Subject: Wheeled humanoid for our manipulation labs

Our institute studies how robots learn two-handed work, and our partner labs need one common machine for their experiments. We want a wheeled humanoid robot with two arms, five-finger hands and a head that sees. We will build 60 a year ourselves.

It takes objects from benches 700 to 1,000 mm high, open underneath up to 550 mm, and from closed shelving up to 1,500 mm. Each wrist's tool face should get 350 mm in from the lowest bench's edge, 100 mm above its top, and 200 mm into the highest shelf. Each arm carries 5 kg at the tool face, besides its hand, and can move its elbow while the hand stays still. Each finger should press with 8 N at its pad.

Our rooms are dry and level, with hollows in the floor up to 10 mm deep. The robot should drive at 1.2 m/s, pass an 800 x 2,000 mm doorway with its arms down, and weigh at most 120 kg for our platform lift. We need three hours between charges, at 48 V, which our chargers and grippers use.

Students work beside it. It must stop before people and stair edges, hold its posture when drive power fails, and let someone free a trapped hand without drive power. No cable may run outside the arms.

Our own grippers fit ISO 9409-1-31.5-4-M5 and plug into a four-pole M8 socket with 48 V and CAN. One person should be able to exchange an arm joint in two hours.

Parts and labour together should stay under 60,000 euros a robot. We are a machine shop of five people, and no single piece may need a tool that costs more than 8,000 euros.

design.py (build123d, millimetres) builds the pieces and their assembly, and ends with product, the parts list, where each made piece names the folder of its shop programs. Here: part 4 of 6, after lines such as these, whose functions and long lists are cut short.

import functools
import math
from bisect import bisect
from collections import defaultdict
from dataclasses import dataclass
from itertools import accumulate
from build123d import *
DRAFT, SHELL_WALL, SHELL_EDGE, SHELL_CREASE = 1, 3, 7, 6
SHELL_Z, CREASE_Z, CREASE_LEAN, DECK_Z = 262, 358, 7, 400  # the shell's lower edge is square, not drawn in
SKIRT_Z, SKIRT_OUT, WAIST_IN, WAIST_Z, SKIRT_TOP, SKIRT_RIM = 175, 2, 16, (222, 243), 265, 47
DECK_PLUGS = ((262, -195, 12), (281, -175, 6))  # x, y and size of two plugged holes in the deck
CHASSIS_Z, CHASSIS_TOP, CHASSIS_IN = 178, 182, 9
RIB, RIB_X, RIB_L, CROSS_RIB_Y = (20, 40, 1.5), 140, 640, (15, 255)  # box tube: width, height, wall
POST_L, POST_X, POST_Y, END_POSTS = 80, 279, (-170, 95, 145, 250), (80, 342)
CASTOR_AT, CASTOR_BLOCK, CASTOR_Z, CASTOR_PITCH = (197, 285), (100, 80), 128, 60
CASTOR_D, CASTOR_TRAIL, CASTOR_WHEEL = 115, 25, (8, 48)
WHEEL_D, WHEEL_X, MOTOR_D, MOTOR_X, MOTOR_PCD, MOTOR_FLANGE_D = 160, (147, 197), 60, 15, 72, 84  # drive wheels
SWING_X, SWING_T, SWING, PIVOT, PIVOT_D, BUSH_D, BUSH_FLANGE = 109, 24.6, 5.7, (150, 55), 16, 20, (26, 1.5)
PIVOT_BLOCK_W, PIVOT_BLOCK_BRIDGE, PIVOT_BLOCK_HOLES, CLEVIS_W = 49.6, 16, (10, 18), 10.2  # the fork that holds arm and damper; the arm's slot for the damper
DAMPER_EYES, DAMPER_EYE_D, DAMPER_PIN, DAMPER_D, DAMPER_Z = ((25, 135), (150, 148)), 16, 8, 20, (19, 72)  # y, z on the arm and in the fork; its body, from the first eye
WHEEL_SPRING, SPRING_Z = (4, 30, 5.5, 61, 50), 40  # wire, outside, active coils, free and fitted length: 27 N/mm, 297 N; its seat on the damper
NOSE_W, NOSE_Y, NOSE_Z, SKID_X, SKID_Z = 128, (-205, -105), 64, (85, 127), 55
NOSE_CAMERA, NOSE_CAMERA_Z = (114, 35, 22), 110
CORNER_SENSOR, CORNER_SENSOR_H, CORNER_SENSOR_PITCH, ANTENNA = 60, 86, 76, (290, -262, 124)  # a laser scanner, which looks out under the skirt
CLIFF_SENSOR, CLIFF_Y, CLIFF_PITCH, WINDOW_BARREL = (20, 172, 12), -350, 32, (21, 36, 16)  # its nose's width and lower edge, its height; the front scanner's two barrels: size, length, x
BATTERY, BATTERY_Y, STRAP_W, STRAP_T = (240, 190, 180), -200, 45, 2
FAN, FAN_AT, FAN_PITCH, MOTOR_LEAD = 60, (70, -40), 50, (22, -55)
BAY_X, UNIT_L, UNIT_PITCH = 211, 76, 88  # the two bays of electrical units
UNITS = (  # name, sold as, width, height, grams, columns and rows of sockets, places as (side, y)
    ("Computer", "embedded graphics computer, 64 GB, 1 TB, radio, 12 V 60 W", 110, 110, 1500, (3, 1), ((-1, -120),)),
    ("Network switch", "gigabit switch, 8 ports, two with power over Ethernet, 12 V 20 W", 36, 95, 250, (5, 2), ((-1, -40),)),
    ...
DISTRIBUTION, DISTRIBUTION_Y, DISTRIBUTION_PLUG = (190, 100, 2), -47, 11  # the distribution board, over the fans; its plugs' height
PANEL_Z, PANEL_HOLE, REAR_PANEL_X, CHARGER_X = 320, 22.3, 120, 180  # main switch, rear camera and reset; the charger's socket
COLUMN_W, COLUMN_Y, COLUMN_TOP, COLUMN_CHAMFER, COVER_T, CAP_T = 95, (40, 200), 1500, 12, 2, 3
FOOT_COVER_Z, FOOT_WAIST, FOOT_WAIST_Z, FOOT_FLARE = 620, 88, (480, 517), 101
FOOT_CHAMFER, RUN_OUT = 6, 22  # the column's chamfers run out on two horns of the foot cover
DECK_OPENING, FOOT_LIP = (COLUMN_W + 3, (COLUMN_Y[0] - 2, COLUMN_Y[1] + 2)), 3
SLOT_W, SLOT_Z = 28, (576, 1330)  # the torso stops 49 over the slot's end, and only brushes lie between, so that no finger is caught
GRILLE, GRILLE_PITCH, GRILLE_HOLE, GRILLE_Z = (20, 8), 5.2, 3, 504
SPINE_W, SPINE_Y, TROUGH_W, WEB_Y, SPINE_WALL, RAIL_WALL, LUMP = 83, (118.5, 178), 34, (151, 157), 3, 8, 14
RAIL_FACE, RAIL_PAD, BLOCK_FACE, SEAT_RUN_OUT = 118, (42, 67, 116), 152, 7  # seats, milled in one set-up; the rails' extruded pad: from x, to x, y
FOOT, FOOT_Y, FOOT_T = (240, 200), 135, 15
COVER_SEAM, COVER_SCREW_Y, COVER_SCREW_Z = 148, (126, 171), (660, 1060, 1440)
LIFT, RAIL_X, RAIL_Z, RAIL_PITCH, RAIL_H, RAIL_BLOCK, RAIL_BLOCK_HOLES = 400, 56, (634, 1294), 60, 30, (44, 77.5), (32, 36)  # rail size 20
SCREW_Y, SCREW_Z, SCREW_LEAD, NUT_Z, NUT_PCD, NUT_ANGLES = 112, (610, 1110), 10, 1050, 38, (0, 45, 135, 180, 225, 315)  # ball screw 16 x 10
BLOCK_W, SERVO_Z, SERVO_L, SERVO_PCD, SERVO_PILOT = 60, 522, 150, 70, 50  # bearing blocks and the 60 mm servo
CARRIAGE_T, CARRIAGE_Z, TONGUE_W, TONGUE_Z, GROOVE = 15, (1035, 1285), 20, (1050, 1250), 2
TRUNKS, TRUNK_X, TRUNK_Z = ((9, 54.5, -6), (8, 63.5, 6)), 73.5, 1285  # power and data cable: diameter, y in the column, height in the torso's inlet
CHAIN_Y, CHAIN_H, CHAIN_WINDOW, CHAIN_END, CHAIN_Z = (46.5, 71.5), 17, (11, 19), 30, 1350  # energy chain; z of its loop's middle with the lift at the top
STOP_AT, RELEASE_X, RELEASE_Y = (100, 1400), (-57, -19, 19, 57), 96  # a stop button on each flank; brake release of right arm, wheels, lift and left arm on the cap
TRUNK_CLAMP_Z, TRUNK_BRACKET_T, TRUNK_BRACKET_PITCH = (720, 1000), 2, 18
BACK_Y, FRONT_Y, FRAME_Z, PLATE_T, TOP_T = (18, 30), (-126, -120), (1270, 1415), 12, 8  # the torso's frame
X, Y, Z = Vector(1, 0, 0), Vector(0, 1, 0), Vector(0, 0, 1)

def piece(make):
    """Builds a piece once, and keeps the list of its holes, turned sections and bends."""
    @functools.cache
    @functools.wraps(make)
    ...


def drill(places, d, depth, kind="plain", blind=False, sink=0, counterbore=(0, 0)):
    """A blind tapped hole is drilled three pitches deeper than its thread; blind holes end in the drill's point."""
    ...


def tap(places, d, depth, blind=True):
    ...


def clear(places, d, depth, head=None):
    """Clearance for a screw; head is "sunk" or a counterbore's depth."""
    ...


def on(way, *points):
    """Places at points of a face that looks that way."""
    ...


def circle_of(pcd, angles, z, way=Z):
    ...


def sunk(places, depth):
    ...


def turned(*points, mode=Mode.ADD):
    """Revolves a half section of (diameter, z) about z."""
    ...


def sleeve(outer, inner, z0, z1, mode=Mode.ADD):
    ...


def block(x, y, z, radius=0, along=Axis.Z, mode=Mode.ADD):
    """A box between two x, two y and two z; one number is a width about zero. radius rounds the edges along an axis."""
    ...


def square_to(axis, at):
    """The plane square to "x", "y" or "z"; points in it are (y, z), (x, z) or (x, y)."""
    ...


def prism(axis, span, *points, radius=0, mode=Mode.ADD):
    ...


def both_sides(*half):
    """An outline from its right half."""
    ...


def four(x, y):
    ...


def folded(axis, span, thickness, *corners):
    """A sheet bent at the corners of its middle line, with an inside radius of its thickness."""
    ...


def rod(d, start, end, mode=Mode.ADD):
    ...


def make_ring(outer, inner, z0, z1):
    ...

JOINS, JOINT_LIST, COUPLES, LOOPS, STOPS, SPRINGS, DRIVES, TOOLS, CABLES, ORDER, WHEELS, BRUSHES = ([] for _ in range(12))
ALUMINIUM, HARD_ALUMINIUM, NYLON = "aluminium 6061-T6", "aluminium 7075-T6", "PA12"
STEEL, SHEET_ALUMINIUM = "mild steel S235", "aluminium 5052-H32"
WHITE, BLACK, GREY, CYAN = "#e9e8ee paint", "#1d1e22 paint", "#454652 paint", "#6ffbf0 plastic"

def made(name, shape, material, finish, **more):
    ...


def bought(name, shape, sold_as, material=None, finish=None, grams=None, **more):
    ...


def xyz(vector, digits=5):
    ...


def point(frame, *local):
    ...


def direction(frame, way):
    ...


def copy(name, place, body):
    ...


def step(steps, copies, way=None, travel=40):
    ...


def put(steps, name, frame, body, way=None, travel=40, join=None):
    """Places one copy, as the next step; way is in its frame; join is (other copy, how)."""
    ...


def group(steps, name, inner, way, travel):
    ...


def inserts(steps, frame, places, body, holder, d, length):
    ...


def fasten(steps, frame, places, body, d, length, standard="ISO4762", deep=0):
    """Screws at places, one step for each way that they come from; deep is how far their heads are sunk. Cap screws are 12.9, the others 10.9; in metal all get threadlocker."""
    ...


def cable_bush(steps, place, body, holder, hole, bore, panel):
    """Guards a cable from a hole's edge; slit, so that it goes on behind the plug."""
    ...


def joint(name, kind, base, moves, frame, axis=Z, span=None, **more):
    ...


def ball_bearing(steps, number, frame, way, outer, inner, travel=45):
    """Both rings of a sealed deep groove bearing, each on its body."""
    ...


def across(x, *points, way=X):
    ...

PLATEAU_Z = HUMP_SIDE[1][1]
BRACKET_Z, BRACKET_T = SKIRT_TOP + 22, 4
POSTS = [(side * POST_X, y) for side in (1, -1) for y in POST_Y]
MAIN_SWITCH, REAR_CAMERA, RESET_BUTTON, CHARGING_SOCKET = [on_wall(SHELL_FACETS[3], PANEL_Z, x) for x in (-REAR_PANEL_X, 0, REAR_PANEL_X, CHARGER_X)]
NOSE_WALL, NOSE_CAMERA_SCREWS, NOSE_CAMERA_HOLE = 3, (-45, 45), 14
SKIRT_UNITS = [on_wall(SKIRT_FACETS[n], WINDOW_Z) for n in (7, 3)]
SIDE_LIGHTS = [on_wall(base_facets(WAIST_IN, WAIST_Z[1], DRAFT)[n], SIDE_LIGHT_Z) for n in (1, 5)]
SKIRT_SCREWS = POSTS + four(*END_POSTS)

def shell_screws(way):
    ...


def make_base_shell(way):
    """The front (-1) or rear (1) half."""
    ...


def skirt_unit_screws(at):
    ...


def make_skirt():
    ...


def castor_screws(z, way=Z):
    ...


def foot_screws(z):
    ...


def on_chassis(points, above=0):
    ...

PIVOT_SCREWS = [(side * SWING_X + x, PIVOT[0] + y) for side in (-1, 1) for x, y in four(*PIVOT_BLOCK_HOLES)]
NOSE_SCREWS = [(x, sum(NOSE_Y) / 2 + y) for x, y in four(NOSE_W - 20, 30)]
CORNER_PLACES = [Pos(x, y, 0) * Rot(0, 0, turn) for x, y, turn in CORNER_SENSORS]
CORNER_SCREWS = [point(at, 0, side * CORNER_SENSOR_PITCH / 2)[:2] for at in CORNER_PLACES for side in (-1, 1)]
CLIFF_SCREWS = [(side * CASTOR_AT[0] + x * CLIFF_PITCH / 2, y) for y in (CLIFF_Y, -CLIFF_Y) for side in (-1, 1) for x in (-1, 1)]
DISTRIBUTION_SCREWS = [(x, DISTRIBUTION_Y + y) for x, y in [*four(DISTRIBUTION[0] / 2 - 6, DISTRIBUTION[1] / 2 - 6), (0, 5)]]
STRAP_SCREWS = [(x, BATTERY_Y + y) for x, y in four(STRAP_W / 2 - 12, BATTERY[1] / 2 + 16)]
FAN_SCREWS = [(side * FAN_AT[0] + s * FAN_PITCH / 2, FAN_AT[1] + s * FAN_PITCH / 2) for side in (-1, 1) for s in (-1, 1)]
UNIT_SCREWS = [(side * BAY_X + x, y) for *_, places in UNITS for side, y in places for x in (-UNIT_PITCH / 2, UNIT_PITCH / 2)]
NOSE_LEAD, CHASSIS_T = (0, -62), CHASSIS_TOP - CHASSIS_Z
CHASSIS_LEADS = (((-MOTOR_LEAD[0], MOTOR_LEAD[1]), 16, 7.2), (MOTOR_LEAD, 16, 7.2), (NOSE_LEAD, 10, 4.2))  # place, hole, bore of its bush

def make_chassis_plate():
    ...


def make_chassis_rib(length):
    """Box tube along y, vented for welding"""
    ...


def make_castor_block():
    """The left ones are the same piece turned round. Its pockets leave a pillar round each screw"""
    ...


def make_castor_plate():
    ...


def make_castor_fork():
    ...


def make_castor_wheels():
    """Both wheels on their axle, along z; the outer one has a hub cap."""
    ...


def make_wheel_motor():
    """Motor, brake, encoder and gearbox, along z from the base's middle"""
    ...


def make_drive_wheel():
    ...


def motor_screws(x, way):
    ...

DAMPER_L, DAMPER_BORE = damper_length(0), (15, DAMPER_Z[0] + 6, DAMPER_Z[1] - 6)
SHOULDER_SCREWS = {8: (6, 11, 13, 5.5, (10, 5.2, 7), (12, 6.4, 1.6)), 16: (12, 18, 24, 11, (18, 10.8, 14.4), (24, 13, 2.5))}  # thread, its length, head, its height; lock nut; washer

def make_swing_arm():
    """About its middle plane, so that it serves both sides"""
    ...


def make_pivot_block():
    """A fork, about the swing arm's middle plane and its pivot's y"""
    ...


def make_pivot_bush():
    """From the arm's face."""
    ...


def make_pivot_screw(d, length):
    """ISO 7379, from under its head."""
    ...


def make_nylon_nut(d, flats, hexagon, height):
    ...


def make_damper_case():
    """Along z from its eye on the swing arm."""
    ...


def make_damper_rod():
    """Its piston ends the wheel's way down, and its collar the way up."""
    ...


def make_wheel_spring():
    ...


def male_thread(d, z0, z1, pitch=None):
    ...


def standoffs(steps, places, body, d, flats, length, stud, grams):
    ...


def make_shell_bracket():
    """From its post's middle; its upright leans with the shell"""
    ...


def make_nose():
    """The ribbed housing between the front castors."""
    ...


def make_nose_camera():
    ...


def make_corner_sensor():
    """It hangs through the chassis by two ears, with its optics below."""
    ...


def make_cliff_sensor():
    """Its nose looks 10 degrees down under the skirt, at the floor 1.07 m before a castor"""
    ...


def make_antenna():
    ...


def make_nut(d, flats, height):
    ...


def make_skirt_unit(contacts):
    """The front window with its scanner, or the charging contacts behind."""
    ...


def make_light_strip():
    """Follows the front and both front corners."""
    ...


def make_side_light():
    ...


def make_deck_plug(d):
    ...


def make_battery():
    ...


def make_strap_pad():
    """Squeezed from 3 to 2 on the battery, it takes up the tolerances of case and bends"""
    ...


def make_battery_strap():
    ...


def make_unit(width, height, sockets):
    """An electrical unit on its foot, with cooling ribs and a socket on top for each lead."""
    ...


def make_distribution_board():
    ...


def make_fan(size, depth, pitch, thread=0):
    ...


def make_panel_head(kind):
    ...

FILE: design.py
@piece
def make_panel_contacts(wall):
    with BuildPart() as contacts:
        block(30, 38, (-47, -19), 2)
        turned((0, -19), (29, -19), (29, -wall), (22, -wall), (22, -13.5), (0, -13.5))
    return contacts.part


PANEL_DEVICES = {"Main switch": ("switch", "battery isolator for a 22 mm hole, 60 V 63 A", "black plastic"), "Reset button": ("button", "push button 22 mm, flush, 1 NO, lit 24 V", "blue plastic"),
                 "Stop button": ("stop", "emergency stop button 22 mm, 40 mm head, twist release, 2 NC, in one with its actuator", "red plastic"),
                 "Release button": ("button", "push button 22 mm, flush, spring return, 1 NO, 60 V 3 A", "yellow plastic"),
                 "Charging socket": ("socket", "panel socket for a charger, 22 mm hole, keyed and touch-proof, with cap, 60 V 16 A", "black plastic")}


def panel_device(steps, name, at, wall, up=0):
    """A head from outside, and its contacts from inside; with up, these come down so far from the column's open top."""
    kind, sold_as, finish = PANEL_DEVICES[name]
    put(steps, bought(name, make_panel_head(kind), sold_as, "pa6", finish, 28, threads=male_thread(22, 0, -13, 1.5)), at, "base", Z, 20)
    contacts = copy(bought(f"{name} contacts", make_panel_contacts(wall), sold_as, "pa6", "grey plastic", 32, threads=[{**male_thread(22, -wall, -13.5, 1.5)[0], "male": False}]), at, "base")
    steps.append({"put": [contacts], "path": [direction(at, Z * -14), *[[0, 0, up]] * bool(up)]})


def castor(steps, x, y):
    name, at, sold_as = f"{'front' if y < 0 else 'rear'} {'left' if x > 0 else 'right'} castor", Pos(x, y, 0), "twin-wheel swivel castor 115, polyurethane, plate 80 x 80 with four M8 threads at 60, 128 high, 150 kg"
    axle = at * on(X * x, (0, CASTOR_TRAIL, CASTOR_D / 2))[0]
    parts = [copy(bought("Castor plate", make_castor_plate(), sold_as, "steel", "black", 300), at, "base"), copy(bought("Castor fork", make_castor_fork(), sold_as, "aluminium", "black", 300), at, name),
             copy(bought("Castor wheels", make_castor_wheels(), sold_as, "polyurethane", "#3a3a43 plastic", 700), axle, f"{name} wheels")]
    put(steps, made("Castor block", make_castor_block(), ALUMINIUM, "#33333c paint"), at * Rot(0, 0, 180 * (x > 0)), "base", -Z, 20)
    step(steps, parts, -Z, 20)
    fasten(steps, at, castor_screws(CHASSIS_TOP), "base", 8, 65)
    joint(name, "hinge", "base", name, at * Pos(0, 0, CASTOR_Z - 6))
    joint(f"{name} wheels", "hinge", name, f"{name} wheels", Pos(axle.position), X)
    WHEELS.append([f"{name} wheels", parts[2]])


def shoulder_screw(steps, name, at, d, width, body):
    """A pin through two cheeks of this width, from its place on the outer one, with washer and lock nut."""
    (thread, thread_l, head, height, nut, washer), length = SHOULDER_SCREWS[d], math.ceil(width)
    grams, far = round((d * d * length + thread ** 2 * thread_l + head ** 2 * height) / 170), at * Pos(0, 0, -length) * Rot(180, 0, 0)
    put(steps, bought(name, make_pivot_screw(d, length), f"shoulder screw {d} x {length}, M{thread}, ISO 7379", "alloy steel", "blackened steel", grams, threads=male_thread(thread, -length, -length - thread_l)), at, body, Z, length + thread_l + 5)
    put(steps, bought(f"Washer M{thread}", make_ring(*washer[:2], 0, washer[2]), f"ISO7089 M{thread}"), far, body, Z, thread_l + 5)
    put(steps, bought(f"Lock nut M{thread}", make_nylon_nut(thread, *nut), f"ISO7040 M{thread}"), far * Pos(0, 0, washer[2]), body, Z, thread_l + 5)


def spring_strut(steps, side, at):
    """A damper inside its coil spring, built on the bench; the collar sets the wheel's load. Returns case and rod."""
    case_body, rod_body, bench, sold_as = f"{side} damper", f"{side} damper rod", [], f"oil damper with eyes and spring seat, body threaded M{DAMPER_D} x 1, {DAMPER_L:.0f} long, stroke 19, 2.5 N s/mm, with end stops"
    parts = [copy(bought("Damper case", make_damper_case(), sold_as, "aluminium", "black", 45, threads=male_thread(DAMPER_D, DAMPER_Z[0], SPRING_Z + 8, 1)), at, case_body),
             copy(bought("Damper rod", make_damper_rod(), sold_as, "steel and aluminium", "bright steel", 55), at, rod_body)]
    step(bench, parts)
    spring = put(bench, made("Wheel spring", make_wheel_spring(), "spring steel", "zinc steel"), at * Pos(0, 0, SPRING_Z), case_body, -Z, SPRING_Z + WHEEL_SPRING[4] + 12)
    put(bench, bought("Spring collar", make_ring(WHEEL_SPRING[1] + 2, DAMPER_D, -8, 0), f"knurled self-locking spring collar M{DAMPER_D} x 1", "aluminium", "aluminium", 10, threads=[{**male_thread(DAMPER_D, -8, 0, 1)[0], "male": False}]),
        at * Pos(0, 0, SPRING_Z), case_body, -Z, SPRING_Z + 12)
    group(steps, f"{side} strut", bench, Z, 40)
    SPRINGS.append({"copy": spring, "from": [case_body, point(at, 0, 0, SPRING_Z)], "to": [rod_body, point(at, 0, 0, SPRING_Z + WHEEL_SPRING[4])]})
    joint(case_body, "hinge", f"{side} swing arm", case_body, at, X)
    joint(rod_body, "slide", case_body, rod_body, at * Pos(0, 0, DAMPER_Z[1] - 3))
    LOOPS.append({"between": [rod_body, "base"], "at": xyz((at * Pos(0, 0, DAMPER_L)).position, 10), "axis": xyz(X)})
    return parts


def wheel_unit(side):
    """A drive wheel on its sprung swing arm, in their fork; both sides have the same pieces."""
    sign, body, bench = 1 if side == "left" else -1, f"{side} swing arm", []
    at, out, (near, far) = Pos(sign * SWING_X, 0, 0), X * sign, [Vector(sign * SWING_X, *eye) for eye in DAMPER_EYES]
    axle, sold_as = Plane(origin=(0, 0, WHEEL_D / 2), x_dir=Z, z_dir=out).location, "drive wheel 160 x 50, polyurethane, with brushless motor 48 V 300 W, brake, encoder and 15 to 1 planetary gearbox, 15 N m"
    swing = put(bench, made("Swing arm", make_swing_arm(), ALUMINIUM, "black anodised aluminium"), at, body)
    for place in on_sides(SWING_T / 2, PIVOT):
        put(bench, bought("Pivot bush", make_pivot_bush(), "flanged bronze sleeve with graphite plugs, bore 16, outside 20, 12 long under its flange", "bronze", "bronze", 15), at * place, body, Z, 15, (swing, "press"))
    joint(body, "hinge", "base", body, at * Pos(0, *PIVOT), X, (-SWING, SWING))
    damper = spring_strut(bench, side, Plane(origin=near, x_dir=X, z_dir=far - near).location)
    shoulder_screw(bench, "Short damper screw", at * across(sign * SWING_T / 2, DAMPER_EYES[0], way=out)[0], DAMPER_PIN, SWING_T, body)
    put(bench, made("Pivot block", make_pivot_block(), ALUMINIUM, "black anodised aluminium"), at * Pos(0, PIVOT[0], 0), "base", Z, 130)
    for name, pin_at, d in (("Pivot screw", PIVOT, PIVOT_D), ("Long damper screw", DAMPER_EYES[1], DAMPER_PIN)):
        shoulder_screw(bench, name, at * across(sign * PIVOT_BLOCK_W / 2, pin_at, way=out)[0], d, PIVOT_BLOCK_W, "base")
    motor = [copy(bought("Wheel motor", make_wheel_motor(), sold_as, "aluminium and steel", "#2b2b31 paint", 2100), axle, body), copy(bought("Drive wheel", make_drive_wheel(), sold_as, "polyurethane", "#2b2b31 plastic", 1100), axle, f"{side} wheel")]
    step(bench, motor, out, 120)
    fasten(bench, at, motor_screws(-sign * SWING_T / 2, -out), body, 5, 30)
    group(ORDER, f"{side} wheel unit", bench, -Z, 30)
    fasten(ORDER, Pos(), on_chassis([p for p in PIVOT_SCREWS if p[0] * sign > 0]), "base", 5, 16, "ISO10642")
    joint(f"{side} wheel", "hinge", body, f"{side} wheel", Pos(sign * sum(WHEEL_X) / 2, 0, WHEEL_D / 2), X)
    WHEELS.append([f"{side} wheel", motor[1]])
    STOPS.extend({"joint": body, "at": angle, "between": damper} for angle in (-SWING, SWING))
    DRIVES.append({"joint": f"{side} wheel", "by": motor, "rated": 15, "peak": 40, "speed": 1075, "brake": True})


def obstacle_camera(steps, at, wall):
    put(steps, bought("Nose camera", make_nose_camera(), "depth camera for obstacles, time of flight and colour, 6 W, power over Ethernet", "aluminium", "#4e4f5c paint", 200), at, "base", Z, 20)
    fasten(steps, at, on(-Z, *[(x, 0, -wall) for x in NOSE_CAMERA_SCREWS]), "base", 4, 10)


def chassis():
    """The welded frame with all that hangs under it and the electrics that stand on it."""
    plate, height = put(ORDER, made("Chassis plate", make_chassis_plate(), STEEL, BLACK), Pos(), "base"), CHASSIS_TOP + RIB[1] / 2
    long_ribs = [put(ORDER, made("Long rib", make_chassis_rib(RIB_L), STEEL, BLACK), Pos(x, 0, height), "base", Z, 20, (plate, "weld")) for x in (-RIB_X, RIB_X)]  # stitched MIG fillets
    for y in CROSS_RIB_Y:
        rib = put(ORDER, made("Cross rib", make_chassis_rib(2 * RIB_X - RIB[0]), STEEL, BLACK), Pos(0, y, height) * Rot(0, 0, 90), "base", Z, 50, (plate, "weld"))
        JOINS.extend([rib, other, "weld"] for other in long_ribs)
    nut = bought("Weld nut M8", make_nut(8, 14, 6.5), "hexagon weld nut DIN 929 M8", STEEL, BLACK, 6, threads=[{**male_thread(8, 0, 6.5)[0], "male": False}])
    for place in foot_screws(CHASSIS_Z - 6.5):
        put(ORDER, nut, place * Rot(0, 0, 90), "base", -Z, 10, (plate, "weld"))
    for at, hole, bore in CHASSIS_LEADS:
        cable_bush(ORDER, on_chassis([at])[0], "base", plate, hole, bore, CHASSIS_T)
    for side in ("left", "right"):
        wheel_unit(side)
    bench, camera_at = [], Plane(origin=(0, NOSE_Y[0], NOSE_CAMERA_Z), x_dir=X, z_dir=-Y).location
    nose = put(bench, made("Nose", make_nose(), NYLON, "#3a3a44 paint"), Pos(), "base")
    inserts(bench, Pos(), on_chassis(NOSE_SCREWS, -CHASSIS_T), "base", nose, 5, 8)
    obstacle_camera(bench, camera_at, NOSE_WALL)
    group(ORDER, "nose", bench, -Z, 30)
    fasten(ORDER, Pos(), on_chassis(NOSE_SCREWS), "base", 5, 12, "ISO10642")
    for x, y in four(*CASTOR_AT):
        castor(ORDER, x, y)
    scanner = bought("Corner sensor", make_corner_sensor(), "safety laser scanner, 270 degrees, protective field 2 m, two safe outputs, 24 V 4 W", "aluminium", "#3a3a44 paint", 250)
    step(ORDER, [copy(scanner, at, "base") for at in CORNER_PLACES], Z, 70)
    fasten(ORDER, Pos(), on_chassis(CORNER_SCREWS, 4), "base", 4, 8)
    cliff = bought("Cliff sensor", make_cliff_sensor(), "time-of-flight cliff sensor, 2 m, tested output that opens without an echo, 24 V 1 W", "pbt", "black plastic", 20)
    step(ORDER, [copy(cliff, Rot(0, 0, turn) * Pos(side * CASTOR_AT[0], CLIFF_Y, 0), "base") for turn in (0, 180) for side in (-1, 1)], Z, 20)  # two look ahead, two back
    fasten(ORDER, Pos(), on_chassis(CLIFF_SCREWS, CLIFF_SENSOR[2]), "base", 4, 16)
    put(ORDER, bought("Antenna", make_antenna(), "rod antenna 2.4 and 5 GHz, M6 stud", "steel in plastic", "#3a3a44 plastic", 8, threads=male_thread(6, CHASSIS_Z, CHASSIS_TOP + 8)), Pos(*ANTENNA[:2], 0), "base", -Z, 20)
    put(ORDER, bought("Nut M6", make_nut(6, 10, 5.2), "ISO4032 M6"), on_chassis([ANTENNA[:2]])[0], "base", Z, 15)
    for name, sold_as, width, height, grams, sockets, places in UNITS:
        step(ORDER, [copy(bought(name, make_unit(width, height, sockets), sold_as, "aluminium", "#5b5f66 paint", grams), Pos(side * BAY_X, y, CHASSIS_TOP), "base") for side, y in places], Z, 20)
    fasten(ORDER, Pos(), on_chassis(UNIT_SCREWS, 3), "base", 4, 8)
    step(ORDER, [copy(bought("Fan", make_fan(FAN, 15, FAN_PITCH), "brushless case fan 60 mm, 15 deep, 24 V 2 W", "pbt, glass-filled", "black plastic", 35), Pos(side * FAN_AT[0], FAN_AT[1], CHASSIS_TOP), "base") for side in (-1, 1)], Z, 20)
    fasten(ORDER, Pos(), on_chassis(FAN_SCREWS, 15), "base", 4, 20)
    battery_at = Pos(0, BATTERY_Y, CHASSIS_TOP)
    put(ORDER, bought("Battery", make_battery(), "lithium iron phosphate battery 48 V 20 Ah, with protection board and thermistors, 60 A", "steel case", "#27405f paint", 10500), battery_at, "base", Z, 60)
    bench = []
    strap = put(bench, made("Battery strap", make_battery_strap(), SHEET_ALUMINIUM, "aluminium"), battery_at, "base")
    put(bench, bought("Strap pad", make_strap_pad(), "self-adhesive foam pad 45 x 150 x 3", "foam", "black rubber", 3), battery_at, "base", -Z, 10, (strap, "glue"))
    group(ORDER, "battery strap", bench, Z, 200)
    fasten(ORDER, Pos(), on_chassis(STRAP_SCREWS, STRAP_T), "base", 4, 8)
    standoffs(ORDER, on_chassis(DISTRIBUTION_SCREWS), "base", 4, 7, POST_L, 6, 24)
    put(ORDER, made("Distribution board", make_distribution_board(), "FR4", "green"), Pos(0, DISTRIBUTION_Y, CHASSIS_TOP + POST_L), "base", Z, 20)
    fasten(ORDER, Pos(), on_chassis(DISTRIBUTION_SCREWS, POST_L + DISTRIBUTION[2]), "base", 4, 8)


def base_covers():
    standoffs(ORDER, on_chassis(SKIRT_SCREWS), "base", 4, 7, POST_L, 6, 24)
    bench = []
    skirt = put(bench, made("Skirt", make_skirt(), "ABS", "#3b3b45 paint"), Pos(), "base")
    for at in SIDE_LIGHTS:
        put(bench, bought("Side light", make_side_light(), "flexible LED strip in an opal PVC sleeve, 10 x 2, 24 V 4 W", "PVC", CYAN, 15), at, "base", Z, 20, (skirt, "glue"))
    for at, name, sold_as, contacts in zip(SKIRT_UNITS, ("Skirt window", "Charging contacts"), ("solid-state safety laser scanner behind its window, 150 degrees, 2 m, two safe outputs, 24 V 3 W", "charging contact block, two poles, 58 V 20 A"), (False, True)):
        put(bench, bought(name, make_skirt_unit(contacts), sold_as, "polycarbonate", "#2e2e36 plastic", 50 if contacts else 110), at, "base", Z, WINDOW_BARREL[1] + 5)
        fasten(bench, Pos(), skirt_unit_screws(at), "base", 3, 6)
    group(ORDER, "skirt", bench, Z, 1350)
    step(ORDER, [copy(made("Shell bracket", make_shell_bracket(), STEEL, "zinc steel"), Pos(x, y, SKIRT_TOP) * Rot(0, 0, 180 * (x < 0)), "base") for x, y in POSTS], Z, 20)
    fasten(ORDER, Pos(), on(Z, *[(x, y, SKIRT_TOP + BRACKET_T * (abs(x) == POST_X)) for x, y in SKIRT_SCREWS]), "base", 4, 12, "ISO7380")
    bench = []
    put(bench, made("Rear shell", make_base_shell(1), "ABS", GREY), Pos(), "base")
    panel_device(bench, "Main switch", MAIN_SWITCH, SHELL_WALL)
    panel_device(bench, "Reset button", RESET_BUTTON, SHELL_WALL)
    panel_device(bench, "Charging socket", CHARGING_SOCKET, SHELL_WALL)
    obstacle_camera(bench, REAR_CAMERA, SHELL_WALL)  # a second one, for reversing and docking
    group(ORDER, "rear shell", bench, Y, 280)
    fasten(ORDER, Pos(), shell_screws(1), "base", 4, 8, "ISO7380")
    bench = []
    shell = put(bench, made("Base shell", make_base_shell(-1), "ABS", GREY), Pos(), "base")
    put(bench, bought("Light strip", make_light_strip(), "flexible LED strip in an opal PVC sleeve, 10 x 2, 24 V 6 W", "PVC", CYAN, 25), Pos(), "base", -Y, 30, (shell, "glue"))
    for x, y, d in DECK_PLUGS:
        put(bench, bought(f"Deck plug {d}", make_deck_plug(d), f"rubber blanking plug for a {d} mm hole", "rubber NBR", "black rubber", 0.5), Pos(x, y, DECK_Z), "base", Z, 10, (shell, "press"))
    group(ORDER, "shell", bench, -Y, 520)
    fasten(ORDER, Pos(), shell_screws(-1), "base", 4, 8, "ISO7380")


# ---------------------------------------------------------------- column and lift

SPINE_Z = (CHASSIS_TOP + FOOT_T, COLUMN_TOP - CAP_T)
CARRIAGE_Y = (RAIL_FACE - RAIL_H - CARRIAGE_T, RAIL_FACE - RAIL_H)
BLOCK_Z = (RAIL_Z[0] + LIFT + RAIL_BLOCK[1] / 2, RAIL_Z[1] - RAIL_BLOCK[1] / 2)
RAIL_HOLES = range(RAIL_Z[0] + RAIL_PITCH // 2, RAIL_Z[1], RAIL_PITCH)
BUFFER_D, BUFFER_H, BUFFER_SCREW = 20, 26, 14
BUFFERS = [(x, z) for x in (-RAIL_X, RAIL_X) for z in (RAIL_Z[0] - BUFFER_D / 2, RAIL_Z[1] + BUFFER_D / 2)]
LUMPS = [(x * (SPINE_W - LUMP / 2), y) for x in (-1, 1) for y in (SPINE_Y[0] + LUMP / 2 + 1, SPINE_Y[1] - LUMP / 2)]
DRIVE_BLOCKS = ((SERVO_Z, SERVO_Z + 12), (SCREW_Z[0] - 20, SCREW_Z[0]), (SCREW_Z[1], SCREW_Z[1] + 12))  # servo plate, fixed and floating bearing block
LIMIT_SENSORS = [(20, NUT_Z + 20 - down) for down in (0, LIFT)]
COVER_SCREWS = [(y, z) for y in COVER_SCREW_Y for z in COVER_SCREW_Z]
FOOT_COVER_SCREWS = [(y, FOOT_COVER_Z - down) for y in COVER_SCREW_Y for down in (20, 80)]
TRUNK_SCREWS = [(COVER_SCREW_Y[0], side * TRUNK_BRACKET_PITCH / 2) for side in (-1, 1)]
CLAMP_SCREWS = [(sum(CHAIN_Y) / 2, z) for _, z in TRUNK_SCREWS]
CHAIN_FIXED_Z, CHAIN_MOVING_Z = CHAIN_Z - LIFT / 2 - CHAIN_END / 2, CHAIN_Z - CHAIN_END / 2  # middles of its end links
CHAIN_ARM_SCREWS = [(sum(CARRIAGE_Y) / 2, BLOCK_Z[1] + z) for z in (-7, 7)]
STANDOFF_L, BLOCK_SCREW_X, BLOCK_DOWEL_X, BLOCK_DOWEL = COLUMN_W - COVER_T - SPINE_W, 22, 10, (5, 10)
DIAMOND_LAND, DIAMOND_W = 1.5, 3.5  # each block's second dowel is a diamond pin: width of its lands, and across its flanks


def on_sides(x, *points):
    """Places on both side faces."""
    return across(x, *points) + across(-x, *points, way=-X)


def facing_front(y, *points):
    return on(-Y, *[(x, y, z) for x, z in points])


def spine_section():
    """The extrusion's outline and its two cells."""
    (front, back), inner, outer, (near, far, pad), behind_rail = SPINE_Y, TROUGH_W + SPINE_WALL, SPINE_W - SPINE_WALL, RAIL_PAD, RAIL_FACE + RAIL_WALL
    cell = [(inner, front + SPINE_WALL), (near + 4, front + SPINE_WALL), (near + 4, behind_rail), (SPINE_W - LUMP, behind_rail), (SPINE_W - LUMP, front + LUMP + 1), (outer, front + LUMP + 1), (outer, back - LUMP), (SPINE_W - LUMP, back - LUMP), (SPINE_W - LUMP, back - SPINE_WALL), (inner, back - SPINE_WALL)]
    half = (TROUGH_W, WEB_Y[0]), (TROUGH_W, front), (near, front), (near, pad), (far, pad), (far, front), (SPINE_W, front), (SPINE_W, back), (TROUGH_W, back), (TROUGH_W, WEB_Y[1])
    return both_sides(*half), [cell, [(-x, y) for x, y in cell]]


def spine_seats():
    """The milled seats as (x, y, z) spans. Each rail lies against a shoulder on its inner side."""
    ends = (RAIL_Z[0] - BUFFER_D - SEAT_RUN_OUT, RAIL_Z[1] + BUFFER_D + SEAT_RUN_OUT)
    rails = [((side * (RAIL_X - 10), side * (RAIL_PAD[1] + SEAT_RUN_OUT)), (RAIL_PAD[2], RAIL_FACE), ends) for side in (-1, 1)]
    return rails + [((1.5 - TROUGH_W, TROUGH_W - 1.5), (WEB_Y[0], BLOCK_FACE), (low - SEAT_RUN_OUT, high + SEAT_RUN_OUT)) for low, high in DRIVE_BLOCKS]


def block_dowels(y, way, *blocks):
    return on(way, *[(x, y, sum(z) / 2) for z in blocks for x in (-BLOCK_DOWEL_X, BLOCK_DOWEL_X)])


def block_screws(y):
    return on(Y, *[(x, y, sum(z) / 2) for z in DRIVE_BLOCKS for x in (-BLOCK_SCREW_X, BLOCK_SCREW_X)])

@piece
def make_diamond_pin():
    """Its head is relieved along x, toward the round dowel."""
    d, length = BLOCK_DOWEL
    shank, head, land = d + 0.01, d - 0.02, DIAMOND_LAND / 2
    with BuildPart() as diamond:
        turned((0, 0), (shank, 0), (shank, length / 2), (head, length / 2), (head, length - 0.4), (head - 0.8, length), (0, length))
        for side in (-1, 1):
            prism("z", (length / 2, length), (side * land, d / 2), (side * d, d / 2), (side * d, -d / 2), (side * land, -d / 2), (side * DIAMOND_W / 2, 0), mode=Mode.SUBTRACT)
    return diamond.part


@piece
def make_spine():
    section, cells = spine_section()
    with BuildPart() as spine:
        prism("z", SPINE_Z, *section, radius=1)
        for cell in cells:
            prism("z", SPINE_Z, *cell, radius=1, mode=Mode.SUBTRACT)
        for seat in spine_seats():
            block(*seat, SEAT_RUN_OUT - 0.5, Axis.Y, Mode.SUBTRACT)
        drill(block_dowels(BLOCK_FACE, -Y, *DRIVE_BLOCKS), BLOCK_DOWEL[0], WEB_Y[1] - BLOCK_FACE, "reamed")
        tap(facing_front(RAIL_FACE, *[(x, z) for x in (-RAIL_X, RAIL_X) for z in RAIL_HOLES], *BUFFERS), 5, RAIL_WALL, blind=False)
        tap(facing_front(WEB_Y[0], *LIMIT_SENSORS), 4, WEB_Y[1] - WEB_Y[0], blind=False)
        clear(block_screws(WEB_Y[1]), 6, WEB_Y[1] - WEB_Y[0])
        tap(on_sides(SPINE_W, *COVER_SCREWS, *FOOT_COVER_SCREWS) + across(SPINE_W, *[(y, at + z) for at in (*TRUNK_CLAMP_Z, CHAIN_FIXED_Z) for y, z in TRUNK_SCREWS]), 4, 8.5)
        tap(on(-Z, *[(x, y, SPINE_Z[0]) for x, y in LUMPS]), 8, 26)
        tap(on(Z, *[(x, y, SPINE_Z[1]) for x, y in LUMPS]), 5, 11)
    return spine.part


@piece
def make_column_foot():
    with BuildPart() as foot:
        block(FOOT[0], (FOOT_Y - FOOT[1] / 2, FOOT_Y + FOOT[1] / 2), (CHASSIS_TOP, SPINE_Z[0]), 10)
        for y in ((FOOT_Y - 82, SPINE_Y[0] - 14), (SPINE_Y[1] + 12, FOOT_Y + 82)):
            block(160, y, (CHASSIS_TOP, SPINE_Z[0]), 10, mode=Mode.SUBTRACT)
        clear(foot_screws(SPINE_Z[0]), 8, FOOT_T)
        clear(on(-Z, *[(x, y, CHASSIS_TOP) for x, y in LUMPS]), 8, FOOT_T, 8.5)
    return foot.part


def rail_profile(play, z):
    """Profile rail 20, about its middle; its seat is y = 0 and it stands out toward -y."""
    prism("z", z, *both_sides((10 + play, play), (10 + play, -8), (7.3 + play, -10), (7.3 + play, -12), (10 + play, -14), (10 + play, -16.6 - play), (9, -17.5 - play)), mode=Mode.SUBTRACT if play else Mode.ADD)


@piece
def make_rail():
    with BuildPart() as rail:
        rail_profile(0, RAIL_Z)
        drill(facing_front(-17.5, *[(0, z) for z in RAIL_HOLES]), 6, 17.5, counterbore=(9.5, 8.5))
    return rail.part


def rail_block_screws(y, x=0, z=0):
    return facing_front(y, *[(x + u, z + v) for u, v in four(RAIL_BLOCK_HOLES[0] / 2, RAIL_BLOCK_HOLES[1] / 2)])


@piece
def make_rail_block():
    with BuildPart() as runner:
        block(RAIL_BLOCK[0], (-RAIL_H, -4.6), 50.5)
        block(RAIL_BLOCK[0] - 1.4, (1.2 - RAIL_H, -4.6), RAIL_BLOCK[1])
        rail_profile(0.05, (-50, 50))
        drill(rail_block_screws(-RAIL_H), 5, 6, "tapped")
    return runner.part


@piece
def make_buffer():
    with BuildPart() as buffer:
        turned((5.5, 0), (BUFFER_D, 0), (BUFFER_D, BUFFER_H), (10, BUFFER_H), (10, BUFFER_SCREW), (5.5, BUFFER_SCREW))
    return buffer.part


@piece
def make_ball_screw():
    low, high = SCREW_Z
    with BuildPart() as screw:
        turned((0, low - 51), (10, low - 51), (10, low - 36), (12, low - 36), (12, low), (16, low), (16, high), (10.01, high), (10.01, high + 8), (9.6, high + 8), (9.6, high + 9.1), (10, high + 9.1), (10, high + 11), (0, high + 11))
    return screw.part


@piece
def make_ball_nut():
    with BuildPart() as nut:
        turned((16.1, NUT_Z - 10), (48, NUT_Z - 10), (48, NUT_Z), (27.98, NUT_Z), (27.98, NUT_Z + 46), (26, NUT_Z + 47), (16.1, NUT_Z + 47))
        block(60, 40, (0, 2000), mode=Mode.INTERSECT)
        clear(circle_of(NUT_PCD, NUT_ANGLES, NUT_Z), 5, 10)
    return nut.part


NUT_BRACKET_Z = (NUT_Z, NUT_Z + 40)
NUT_BRACKET_SCREWS = [(x, z) for x in (-21, 21) for z in (NUT_Z + 20, NUT_Z + 32)]


@piece
def make_nut_bracket():
    """The blocks of the drive are drawn about the screw's axis."""
    front = CARRIAGE_Y[1] - SCREW_Y
    with BuildPart() as bracket:
        block(BLOCK_W, (front, 22), NUT_BRACKET_Z, 3)
        drill(on(-Z, (0, 0, NUT_Z)), 28, NUT_BRACKET_Z[1] - NUT_Z, "reamed")
        tap(circle_of(NUT_PCD, NUT_ANGLES, NUT_Z, -Z), 5, 11)
        tap(facing_front(front, *NUT_BRACKET_SCREWS), 6, 12)
    return bracket.part


def drive_block(z, front):
    back = BLOCK_FACE - SCREW_Y
    prism("z", z, *both_sides((BLOCK_W / 2, front, 4), (BLOCK_W / 2, back, 1.5)))
    tap(on(Y, *[(x, back, sum(z) / 2) for x in (-BLOCK_SCREW_X, BLOCK_SCREW_X)]), 6, 10 if front < -25 else 13)
    drill(block_dowels(back, Y, z), BLOCK_DOWEL[0], 7, "reamed", blind=True)


SERVO_ANGLES, BEARING_COVER_PCD = (45, 135, 225, 315), 42


@piece
def make_servo_plate():
    z = DRIVE_BLOCKS[0]
    with BuildPart() as plate:
        drive_block(z, -31)
        drill(on(-Z, (0, 0, z[0])), SERVO_PILOT, z[1] - z[0], "reamed")
        tap(circle_of(SERVO_PCD, SERVO_ANGLES, z[0], -Z), 5, z[1] - z[0], blind=False)
    return plate.part


@piece
def make_fixed_bearing_block():
    z = DRIVE_BLOCKS[1]
    with BuildPart() as housing:
        drive_block(z, -22)
        drill(on(Z, (0, 0, z[1])), 28, 16, "flat", blind=True)
        drill(on(Z, (0, 0, z[1] - 16)), 23, z[1] - z[0] - 16)
        tap(circle_of(BEARING_COVER_PCD, SERVO_ANGLES, z[1]), 4, 8)
    return housing.part


@piece
def make_bearing_cover():
    with BuildPart() as cover:
        block(42, 42, (0, 3), 6)
        drill(on(Z, (0, 0, 3)), 23, 3)
        clear(circle_of(BEARING_COVER_PCD, SERVO_ANGLES, 3), 4, 3)
    return cover.part


@piece
def make_floating_bearing_block():
    z = DRIVE_BLOCKS[2]
    with BuildPart() as housing:
        drive_block(z, -20)
        drill(on(Z, (0, 0, z[1])), 26, z[1] - z[0], "reamed")
    return housing.part


@piece
def make_lift_servo():
    with BuildPart() as servo:
        block(60, 60, (SERVO_Z - 8, SERVO_Z), 4)
        prism("z", (SERVO_Z - SERVO_L, SERVO_Z - 8), *both_sides((12, -30), (30, -12), (30, 12), (12, 30)))
        sleeve(SERVO_PILOT - 0.02, 0, SERVO_Z, SERVO_Z + 3)
        drill(on(Z, (0, 0, SERVO_Z + 3)), 14.1, 60, "flat", blind=True)
        clear(circle_of(SERVO_PCD, SERVO_ANGLES, SERVO_Z), 5, 8)
    return servo.part


@piece
def make_coupling():
    low, high = SERVO_Z + 16, SCREW_Z[0] - 38
    with BuildPart() as coupling:
        turned((14, low), (30, low), (30, low + 12), (26, low + 12), (26, high - 12), (30, high - 12), (30, high), (10, high), (10, high - 15), (14, high - 15))
    return coupling.part


@piece
def make_lock_nut():
    top = SCREW_Z[0] - 16
    with BuildPart() as nut:
        turned((12, top - 18), (21, top - 18), (21, top - 8), (17, top - 8), (17, top), (12.1, top), (12.1, top - 8), (12, top - 8))
        block(19, 30, (0, 2000), mode=Mode.INTERSECT)
    return nut.part


@piece
def make_circlip():
    with BuildPart() as clip:
        sleeve(13.2, 9.6, 0, 1)
        block(1.5, (0, 10), (0, 1), mode=Mode.SUBTRACT)
    return clip.part


@piece
def make_trunk_bracket():
    """Reaches from the spine's side past the carriage."""
    with BuildPart() as bracket:
        block((SPINE_W, SPINE_W + TRUNK_BRACKET_T), (CHAIN_Y[0] + 3, COVER_SCREW_Y[0] + 8), TRUNK_BRACKET_PITCH + 16, 4, Axis.X)
        clear(across(SPINE_W + TRUNK_BRACKET_T, *TRUNK_SCREWS, *CLAMP_SCREWS), 4, TRUNK_BRACKET_T)
    return bracket.part


@piece
def make_trunk_clamp():
    with BuildPart() as clamp:
        block((SPINE_W - CHAIN_H, SPINE_W), CHAIN_Y, CHAIN_END, 3)
        for d, y, _ in TRUNKS:
            drill(on(Z, (TRUNK_X, y, CHAIN_END / 2)), d + 0.1, CHAIN_END)
        tap(across(SPINE_W, *CLAMP_SCREWS), 4, 4.5, blind=False)
    return clamp.part


def chain_section(side, z):
    """Of the chain's fixed (1) or moving (-1) leg."""
    with BuildSketch(Plane.XY.offset(z)) as section:
        with Locations((side * (SPINE_W - CHAIN_H / 2), sum(CHAIN_Y) / 2)):
            Rectangle(CHAIN_H, CHAIN_Y[1] - CHAIN_Y[0])
        with Locations((side * TRUNK_X, sum(CHAIN_Y) / 2)):
            Rectangle(*CHAIN_WINDOW, mode=Mode.SUBTRACT)
    return section.sketch


def chain_screws(side, x):
    return across(side * x, *[(y, z + (CHAIN_FIXED_Z if side > 0 else CHAIN_MOVING_Z)) for y, z in CLAMP_SCREWS], way=X * side)


@piece
def make_energy_chain():
    """A standing loop, which rolls at half the lift's speed."""
    with BuildPart() as chain:
        extrude(chain_section(1, CHAIN_Z), amount=-LIFT / 2 - CHAIN_END)
        revolve(chain_section(1, CHAIN_Z), Axis((0, 0, CHAIN_Z), -Y), 180)
        tap(chain_screws(1, SPINE_W), 4, 4.5, blind=False)
    return chain.part


@piece
def make_chain_end():
    with BuildPart() as link:
        extrude(chain_section(-1, CHAIN_Z - 0.2), amount=-CHAIN_END)
        tap(chain_screws(-1, SPINE_W), 4, 4.5, blind=False)
    return link.part


@piece
def make_chain_arm():
    """Carries the chain's moving end on the carriage's edge."""
    (y, low), x, top = CHAIN_ARM_SCREWS[0], SPINE_W + TRUNK_BRACKET_T, CHAIN_Z + 2
    with BuildPart() as bracket:
        prism("x", (-x, -SPINE_W), (y - 8, low - 8), (y + 8, low - 8), (y + 8, CARRIAGE_Z[1]), (CHAIN_Y[1], top), (CHAIN_Y[0] + 3, top), (CHAIN_Y[0] + 3, top - CHAIN_END), radius=4)
        clear(across(-x, *CHAIN_ARM_SCREWS, way=-X) + chain_screws(-1, x), 4, TRUNK_BRACKET_T)
    return bracket.part


@piece
def make_limit_sensor():
    with BuildPart() as sensor:
        block(14, (-16, 8), (0, 8), 2)
        block(14, (-16, -6), (8, WEB_Y[0] - SCREW_Y - 24), 2)
        clear(on(Z, (0, 0, 8)), 4, 8)
    return sensor.part


TONGUE_Y = (BACK_Y[1] - GROOVE, CARRIAGE_Y[0] + GROOVE)


TONGUE_SEAT, TONGUE_PITCH = 13, 54


def tongue_screws(y, way, inner=False):
    """Four hold the torso; the three between them hold the tongue on the carriage, with their heads behind the brushes."""
    return on(way, *[(0, y, z) for z in range(TONGUE_Z[0] + 19 + inner * TONGUE_PITCH // 2, TONGUE_Z[1] - 15, TONGUE_PITCH)])


def carriage_screws(y):
    return [p for x in (-RAIL_X, RAIL_X) for z in BLOCK_Z for p in rail_block_screws(y, x, z)]


@piece
def make_carriage_plate():
    front, back = CARRIAGE_Y
    with BuildPart() as plate:
        block((-SPINE_W, RAIL_X + RAIL_BLOCK[0] / 2 + 2), CARRIAGE_Y, CARRIAGE_Z, 6, Axis.Y)
        for side in (-1, 1):
            block((side * 26, side * 66), CARRIAGE_Y, (1115, 1213), 10, Axis.Y, Mode.SUBTRACT)
        block(TONGUE_W + 0.05, (front, front + GROOVE), CARRIAGE_Z, mode=Mode.SUBTRACT)
        clear(carriage_screws(front), 5, CARRIAGE_T, 6)
        clear(facing_front(front, *NUT_BRACKET_SCREWS), 6, CARRIAGE_T, 6.5)
        tap(tongue_screws(back, Y, True), 8, CARRIAGE_T - GROOVE, blind=False)
        tap(across(-SPINE_W, *CHAIN_ARM_SCREWS, way=-X), 4, 9)
    return plate.part


@piece
def make_tongue():
    with BuildPart() as tongue:
        block(TONGUE_W, TONGUE_Y, TONGUE_Z)
        tap(tongue_screws(TONGUE_Y[0], -Y), 8, 14)
        clear(tongue_screws(TONGUE_Y[0], -Y, True), 8, TONGUE_Y[1] - TONGUE_Y[0], TONGUE_Y[1] - TONGUE_Y[0] - TONGUE_SEAT)
    return tongue.part


def column_plan(inset=0):
    (front, back), chamfer_w = COLUMN_Y, COLUMN_CHAMFER - inset * (2 - math.sqrt(2))
    return both_sides((COLUMN_W - inset - chamfer_w, front + inset), (COLUMN_W - inset, front + inset + chamfer_w), (COLUMN_W - inset, back - inset))


COVER_Z = (FOOT_COVER_Z + 0.5, SPINE_Z[1])
STOP_BUTTONS = [Plane(origin=(side * COLUMN_W, *STOP_AT), x_dir=Y, z_dir=X * side).location for side in (1, -1)]
RELEASE_BUTTONS = [Pos(x, RELEASE_Y, COLUMN_TOP) for x in RELEASE_X]


def cover_holes(y):
    return on_sides(COLUMN_W, *[p for p in COVER_SCREWS if p[0] == y])


@piece
def make_front_cover():
    front, side, _, _, _, _ = column_plan(COVER_T / 2)
    with BuildPart() as cover:  # its slot is open below, so that it slides up and off the tongue
        folded("z", COVER_Z, COVER_T, (-side[0], COVER_SEAM), (-side[0], side[1]), (-front[0], front[1]), front, side, (side[0], COVER_SEAM))
        block(SLOT_W, (0, 60), SLOT_Z, 6, Axis.Y, Mode.SUBTRACT)
        clear(cover_holes(COVER_SCREW_Y[0]), 4, COVER_T)
        drill(STOP_BUTTONS, PANEL_HOLE, COVER_T)
    return cover.part


@piece
def make_rear_cover():
    x, y = column_plan(COVER_T / 2)[2]
    with BuildPart() as cover:
        folded("z", COVER_Z, COVER_T, (x, COVER_SEAM + 0.5), (x, y), (-x, y), (-x, COVER_SEAM + 0.5))
        clear(cover_holes(COVER_SCREW_Y[1]), 4, COVER_T)
    return cover.part


@piece
def make_column_cap():
    with BuildPart() as cap:
        prism("z", (SPINE_Z[1], COLUMN_TOP), *column_plan(), radius=4)
        clear(on(Z, *[(x, y, COLUMN_TOP) for x, y in LUMPS]), 5, CAP_T)
        drill(RELEASE_BUTTONS, PANEL_HOLE, CAP_T)
    return cap.part


def chamfer_horn(side):
    """A wedge on a front corner of the foot cover, 0.4 clear of the sheet cover's chamfer."""
    def section(z, inner, outer):
        return Wire.make_polygon([(side * (COLUMN_W - x), COLUMN_Y[0] + y, z) for x, y in ((inner, 0), (outer, 0), (0, outer), (0, inner))])
    inner = COLUMN_CHAMFER - 0.6
    return Solid.make_loft([section(FOOT_COVER_Z - 5, inner, FOOT_CHAMFER), section(FOOT_COVER_Z, inner, FOOT_CHAMFER), section(FOOT_COVER_Z + RUN_OUT, inner, inner - 1.5)], ruled=True)


@piece
def make_foot_cover(way):
    """The front (-1) or rear (1) half of the column's waisted foot; the front has the slot's end and the loudspeaker's grille."""
    (front, back), (low, high), wall, screws = COLUMN_Y, FOOT_WAIST_Z, 3, [p for p in FOOT_COVER_SCREWS if (p[0] - COVER_SEAM) * way > 0]
    with BuildPart() as cover:
        prism("y", COLUMN_Y, *both_sides((FOOT_FLARE, PLATEAU_Z), (FOOT_FLARE, PLATEAU_Z + 1), (FOOT_WAIST, PLATEAU_Z + 3, 12), (FOOT_WAIST, high - 5, 12), (COLUMN_W, high + 3, 8), (COLUMN_W, FOOT_COVER_Z)))
        for side in (-1, 1):
            prism("z", (0, FOOT_COVER_Z), (side * (COLUMN_W - FOOT_CHAMFER), front), (side * (COLUMN_W + 30 - FOOT_CHAMFER), front), (side * (COLUMN_W + 30 - FOOT_CHAMFER), front + 30), mode=Mode.SUBTRACT)
        block(2 * FOOT_FLARE, (DECK_OPENING[1][0] - FOOT_LIP, DECK_OPENING[1][1] + FOOT_LIP), (PLATEAU_Z, PLATEAU_Z + 1.5), 4)
        prism("y", (front + wall, back - wall), *both_sides((FOOT_WAIST - wall, PLATEAU_Z), (FOOT_WAIST - wall, high), (COLUMN_W - wall - 2, high + 8), (COLUMN_W - wall - 2, FOOT_COVER_Z)), mode=Mode.SUBTRACT)
        for side in (-1, 1):
            add(chamfer_horn(side))
        for side, at in ((side, at) for side in (-1, 1) for at in screws):
            rod(14, (side * (SPINE_W + 0.02), *at), (side * (COLUMN_W - 1), *at))
        block(SLOT_W, (0, 60), SLOT_Z, 8, Axis.Y, Mode.SUBTRACT)
        with BuildSketch(square_to("y", front)):
            with Locations((0, GRILLE_Z)):
                with GridLocations(GRILLE_PITCH, GRILLE_PITCH, *GRILLE):
                    Rectangle(GRILLE_HOLE, GRILLE_HOLE)
        extrude(amount=-wall, mode=Mode.SUBTRACT)
        block(300, (COVER_SEAM + way * 0.25, COVER_SEAM - way * 200), (0, COLUMN_TOP), mode=Mode.SUBTRACT)
        clear(on_sides(COLUMN_W, *screws), 4, COLUMN_W - SPINE_W, 3)
    return cover.part


@piece
def make_foot_brush(side):
    """Carries the brush on to the slot's end."""
    y, z = COLUMN_Y[0] + 3, (SLOT_Z[0] - 2, FOOT_COVER_Z)
    with BuildPart() as brush:
        block((side * SLOT_W / 2, side * (SLOT_W / 2 + 10)), (y, y + 4), z)
        block((side * 0.2, side * SLOT_W / 2), (y + 1, y + 2.5), z)
    return brush.part


@piece
def make_speaker():
    with BuildPart() as speaker:
        block(116, 52, (0, 3), 14)
        block(106, 42, (0, 2), 12, mode=Mode.SUBTRACT)
        block(84, 36, (3, 10), 14)
        sleeve(36, 0, 10, 22)
    return speaker.part


@piece
def make_brush(side):
    """Its bristles close half of the slot, and part round the tongue and the trunk cables."""
    y = COLUMN_Y[0] + COVER_T
    with BuildPart() as brush:
        block((side * SLOT_W / 2, side * (SLOT_W / 2 + 10)), (y, y + 4), (COVER_Z[0], SLOT_Z[1]))
        block((side * 0.2, side * SLOT_W / 2), (y + 1, y + 2.5), (COVER_Z[0], SLOT_Z[1]))
        block(TONGUE_W + 0.4, (y, y + 4), (TONGUE_Z[0] - 1, SLOT_Z[1] - 8), mode=Mode.SUBTRACT)
    return brush.part


def column():
    """Spine, rails, screw and servo, built on the bench and set on the chassis."""
    bench, unit, drive, axis = [], [], [], Pos(0, SCREW_Y, 0)
    spine = put(bench, made("Spine", make_spine(), ALUMINIUM, "black anodised aluminium"), Pos(), "base")
    dowels = (bought("Block dowel", make_ring(BLOCK_DOWEL[0], 0, 0, BLOCK_DOWEL[1]), "ISO2338 {}x{}".format(*BLOCK_DOWEL)),
              bought("Block diamond pin", make_diamond_pin(), "straight diamond locating pin {} x {}, shank m6, head f7".format(*BLOCK_DOWEL), "hardened steel", "ground steel", 1.2))
    for z in DRIVE_BLOCKS:
        for dowel, place in zip(dowels, block_dowels(WEB_Y[1], -Y, z)):
            put(bench, dowel, Plane(origin=place.position, x_dir=X, z_dir=-Y).location, "base", Z, 45, (spine, "press"))
    guide, runners = "profile rail 20, 660 long, with two standard carriages, 17.8 kN", []
    for x in (-RAIL_X, RAIL_X):
        put(bench, bought("Rail", make_rail(), guide, "hardened steel", "ground steel", 1450), Pos(x, RAIL_FACE, 0), "base", -Y, 30)
        fasten(bench, Pos(), facing_front(RAIL_FACE - 9, *[(x, z) for z in RAIL_HOLES]), "base", 5, 18)
        runners += [put(bench, bought("Rail block", make_rail_block(), guide, "hardened steel", "ground steel", 300), Pos(x, RAIL_FACE, z), "torso", Z, RAIL_Z[1] + 50 - z) for z in BLOCK_Z]
    buffers = [copy(bought("Lift buffer", make_buffer(), "polyurethane buffer 20 x 26 on a steel sleeve, hole 5.5", "polyurethane", "#c9862d plastic", 12), p, "base") for p in facing_front(RAIL_FACE, *BUFFERS)]
    step(bench, buffers, -Y, 30)
    fasten(bench, Pos(), facing_front(RAIL_FACE - BUFFER_SCREW, *BUFFERS), "base", 5, 22)
    # The sensors see the nut bracket 2 mm away over the last 36 and 14 mm of the travel, where the servo slows down.
    sensors = [Plane(origin=(x, WEB_Y[0], z), x_dir=X, z_dir=-Y).location for x, z in LIMIT_SENSORS]
    step(bench, [copy(bought("Limit sensor", make_limit_sensor(), "inductive sensor, flat, 5 mm on all metals, 24 V", "pbt", "#d8a020 plastic", 10), p, "base") for p in sensors], -Y, 40)
    fasten(bench, Pos(), sunk(sensors, -8), "base", 4, 16)

    sold_as = "rolled ball screw set with flanged nut, diameter 16, lead 10, travel 440, ends machined"
    pair = [copy(bought("Ball screw", make_ball_screw(), sold_as, "hardened steel", "bright steel", 780, threads=male_thread(12, SCREW_Z[0] - 36, SCREW_Z[0] - 22, 1)), axis, "lift screw"),
            copy(bought("Ball nut", make_ball_nut(), sold_as, "hardened steel", "bright steel", 240), axis, "torso")]
    step(unit, pair)
    put(unit, made("Nut bracket", make_nut_bracket(), ALUMINIUM, "aluminium"), axis, "torso", Z, 90)
    fasten(unit, axis, circle_of(NUT_PCD, NUT_ANGLES, NUT_Z - 10, -Z), "torso", 5, 20)
    fixed, angular = [], "matched pair of angular contact ball bearings 7001, 12 x 28 x 16, back to back"
    put(fixed, made("Fixed bearing block", make_fixed_bearing_block(), ALUMINIUM, "black anodised aluminium"), axis, "base")
    step(fixed, [copy(bought("Screw bearing outer rings", make_ring(27.99, 20.1, -16, 0), angular, "bearing steel", "ground steel", 28), axis * Pos(0, 0, SCREW_Z[0]), "base"),
                 copy(bought("Screw bearing inner rings", make_ring(19.9, 12.01, -16, 0), angular, "bearing steel", "ground steel", 16), axis * Pos(0, 0, SCREW_Z[0]), "lift screw")], Z, 25)
    put(fixed, made("Bearing cover", make_bearing_cover(), STEEL, "blackened steel"), axis * Pos(0, 0, SCREW_Z[0]), "base", Z, 10)
    fasten(fixed, axis, circle_of(BEARING_COVER_PCD, SERVO_ANGLES, SCREW_Z[0] + 3), "base", 4, 10)
    group(unit, "fixed bearing", fixed, -Z, 70)
    put(unit, bought("Screw lock nut", make_lock_nut(), "precision lock nut M12 x 1 with spacer collar", "steel", "blackened steel", 22, threads=[{**male_thread(12, SCREW_Z[0] - 34, SCREW_Z[0] - 24, 1)[0], "male": False}]), axis, "lift screw", -Z, 45)
    coupling = put(unit, bought("Coupling", make_coupling(), "bellows coupling 30 x 34, clamp hubs, bores 10 and 14", "aluminium", "aluminium", 45), axis, "lift screw", -Z, 20, (pair[0], "clamp"))  # its hubs' slits and screws aren't drawn
    rings = ball_bearing(unit, 6000, axis * Pos(0, 0, SCREW_Z[1]), Z, "base", "lift screw")  # its outer ring slides in the block
    put(unit, bought("Circlip", make_circlip(), "circlip DIN 471 10 x 1", "spring steel", "blackened steel", 0.4, flexible=True), axis * Pos(0, 0, SCREW_Z[1] + 8), "lift screw", Z, 6)
    put(unit, made("Floating bearing block", make_floating_bearing_block(), ALUMINIUM, "aluminium"), axis, "base", Z, 20)
    put(drive, made("Servo plate", make_servo_plate(), ALUMINIUM, "aluminium"), axis, "base")
    sold_as = "servo motor 60 mm, 48 V 400 W, 1.27 N m, with brake and absolute encoder"
    servo = [copy(bought("Lift servo", make_lift_servo(), sold_as, "aluminium and steel", "black", 1600), axis, "base"),
             copy(bought("Lift servo shaft", make_ring(14, 0, SERVO_Z - 56.9, SERVO_Z + 30), sold_as, "steel", "bright steel", 105), axis, "lift screw")]
    step(drive, servo, -Z, 40)
    fasten(drive, axis, circle_of(SERVO_PCD, SERVO_ANGLES, SERVO_Z - 8, -Z), "base", 5, 18)
    group(unit, "lift servo", drive, -Z, 30)
    group(bench, "lift drive", unit, -Y, 90)
    fasten(bench, Pos(), block_screws(WEB_Y[1]), "base", 6, 14)
    JOINS.extend([[coupling, servo[1], "clamp"], [rings[1], pair[0], "press"]])

    put(bench, made("Carriage plate", make_carriage_plate(), ALUMINIUM, "black anodised aluminium"), Pos(), "torso", -Y, 30)
    fasten(bench, Pos(), carriage_screws(CARRIAGE_Y[0] + 6), "torso", 5, 14)
    fasten(bench, Pos(), facing_front(CARRIAGE_Y[0] + 6.5, *NUT_BRACKET_SCREWS), "torso", 6, 18)
    outside = SPINE_W + TRUNK_BRACKET_T
    for at in (Pos(0, 0, z) for z in (*TRUNK_CLAMP_Z, CHAIN_FIXED_Z)):
        put(bench, made("Trunk bracket", make_trunk_bracket(), STEEL, "zinc steel"), at, "base", X, 10)
        fasten(bench, at, across(outside, *TRUNK_SCREWS), "base", 4, 8, "ISO7380")
    for at in (Pos(0, 0, z) for z in TRUNK_CLAMP_Z):
        put(bench, bought("Trunk clamp", make_trunk_clamp(), "hinged twin cable clamp for 9 and 8 mm, with two M4 inserts", "pa6", "black plastic", 10), at, "base", -Y, 30)
        fasten(bench, at, across(outside, *CLAMP_SCREWS), "base", 4, 6, "ISO7380")
    put(bench, made("Chain arm", make_chain_arm(), STEEL, "zinc steel"), Pos(), "torso", -X, 10)
    fasten(bench, Pos(), across(-outside, *CHAIN_ARM_SCREWS, way=-X), "torso", 4, 10, "ISO7380")
    sold_as = "energy chain, inside {} x {}, radius 75, opens outside, end links with M4 inserts and strain relief combs".format(*CHAIN_WINDOW)
    step(bench, [copy(bought("Energy chain", make_energy_chain(), sold_as, "pa6", "black plastic", 100), Pos(), "base"), copy(bought("Energy chain end", make_chain_end(), sold_as, "pa6", "black plastic", 10), Pos(), "torso")], -Y, 30)
    for side, body in ((1, "base"), (-1, "torso")):
        fasten(bench, Pos(), chain_screws(side, outside), body, 4, 6, "ISO7380")
    put(bench, made("Column foot", make_column_foot(), ALUMINIUM, "aluminium"), Pos(), "base", -Z, 20)
    fasten(bench, Pos(), on(-Z, *[(x, y, CHASSIS_TOP + 8.5) for x, y in LUMPS]), "base", 8, 30)
    group(ORDER, "column", bench, Z, 60)
    fasten(ORDER, Pos(), foot_screws(SPINE_Z[0]), "base", 8, 28)
    joint("lift", "slide", "base", "torso", Pos(RAIL_X, RAIL_FACE - 10, sum(BLOCK_Z) / 2), Z, (-LIFT, 0))
    joint("lift screw", "hinge", "base", "lift screw", axis * Pos(0, 0, SCREW_Z[0] - 8))
    COUPLES.append({"follows": "lift screw", "drive": "lift", "ratio": -360 / SCREW_LEAD, "between": pair, "unit": True})
    STOPS.extend([{"joint": "lift", "at": -LIFT, "between": [runners[0], buffers[0]]}, {"joint": "lift", "at": 0, "between": [runners[1], buffers[1]]}])
    DRIVES.append({"joint": "lift", "by": servo, "rated": 715, "peak": 2100, "speed": 100, "brake": True})
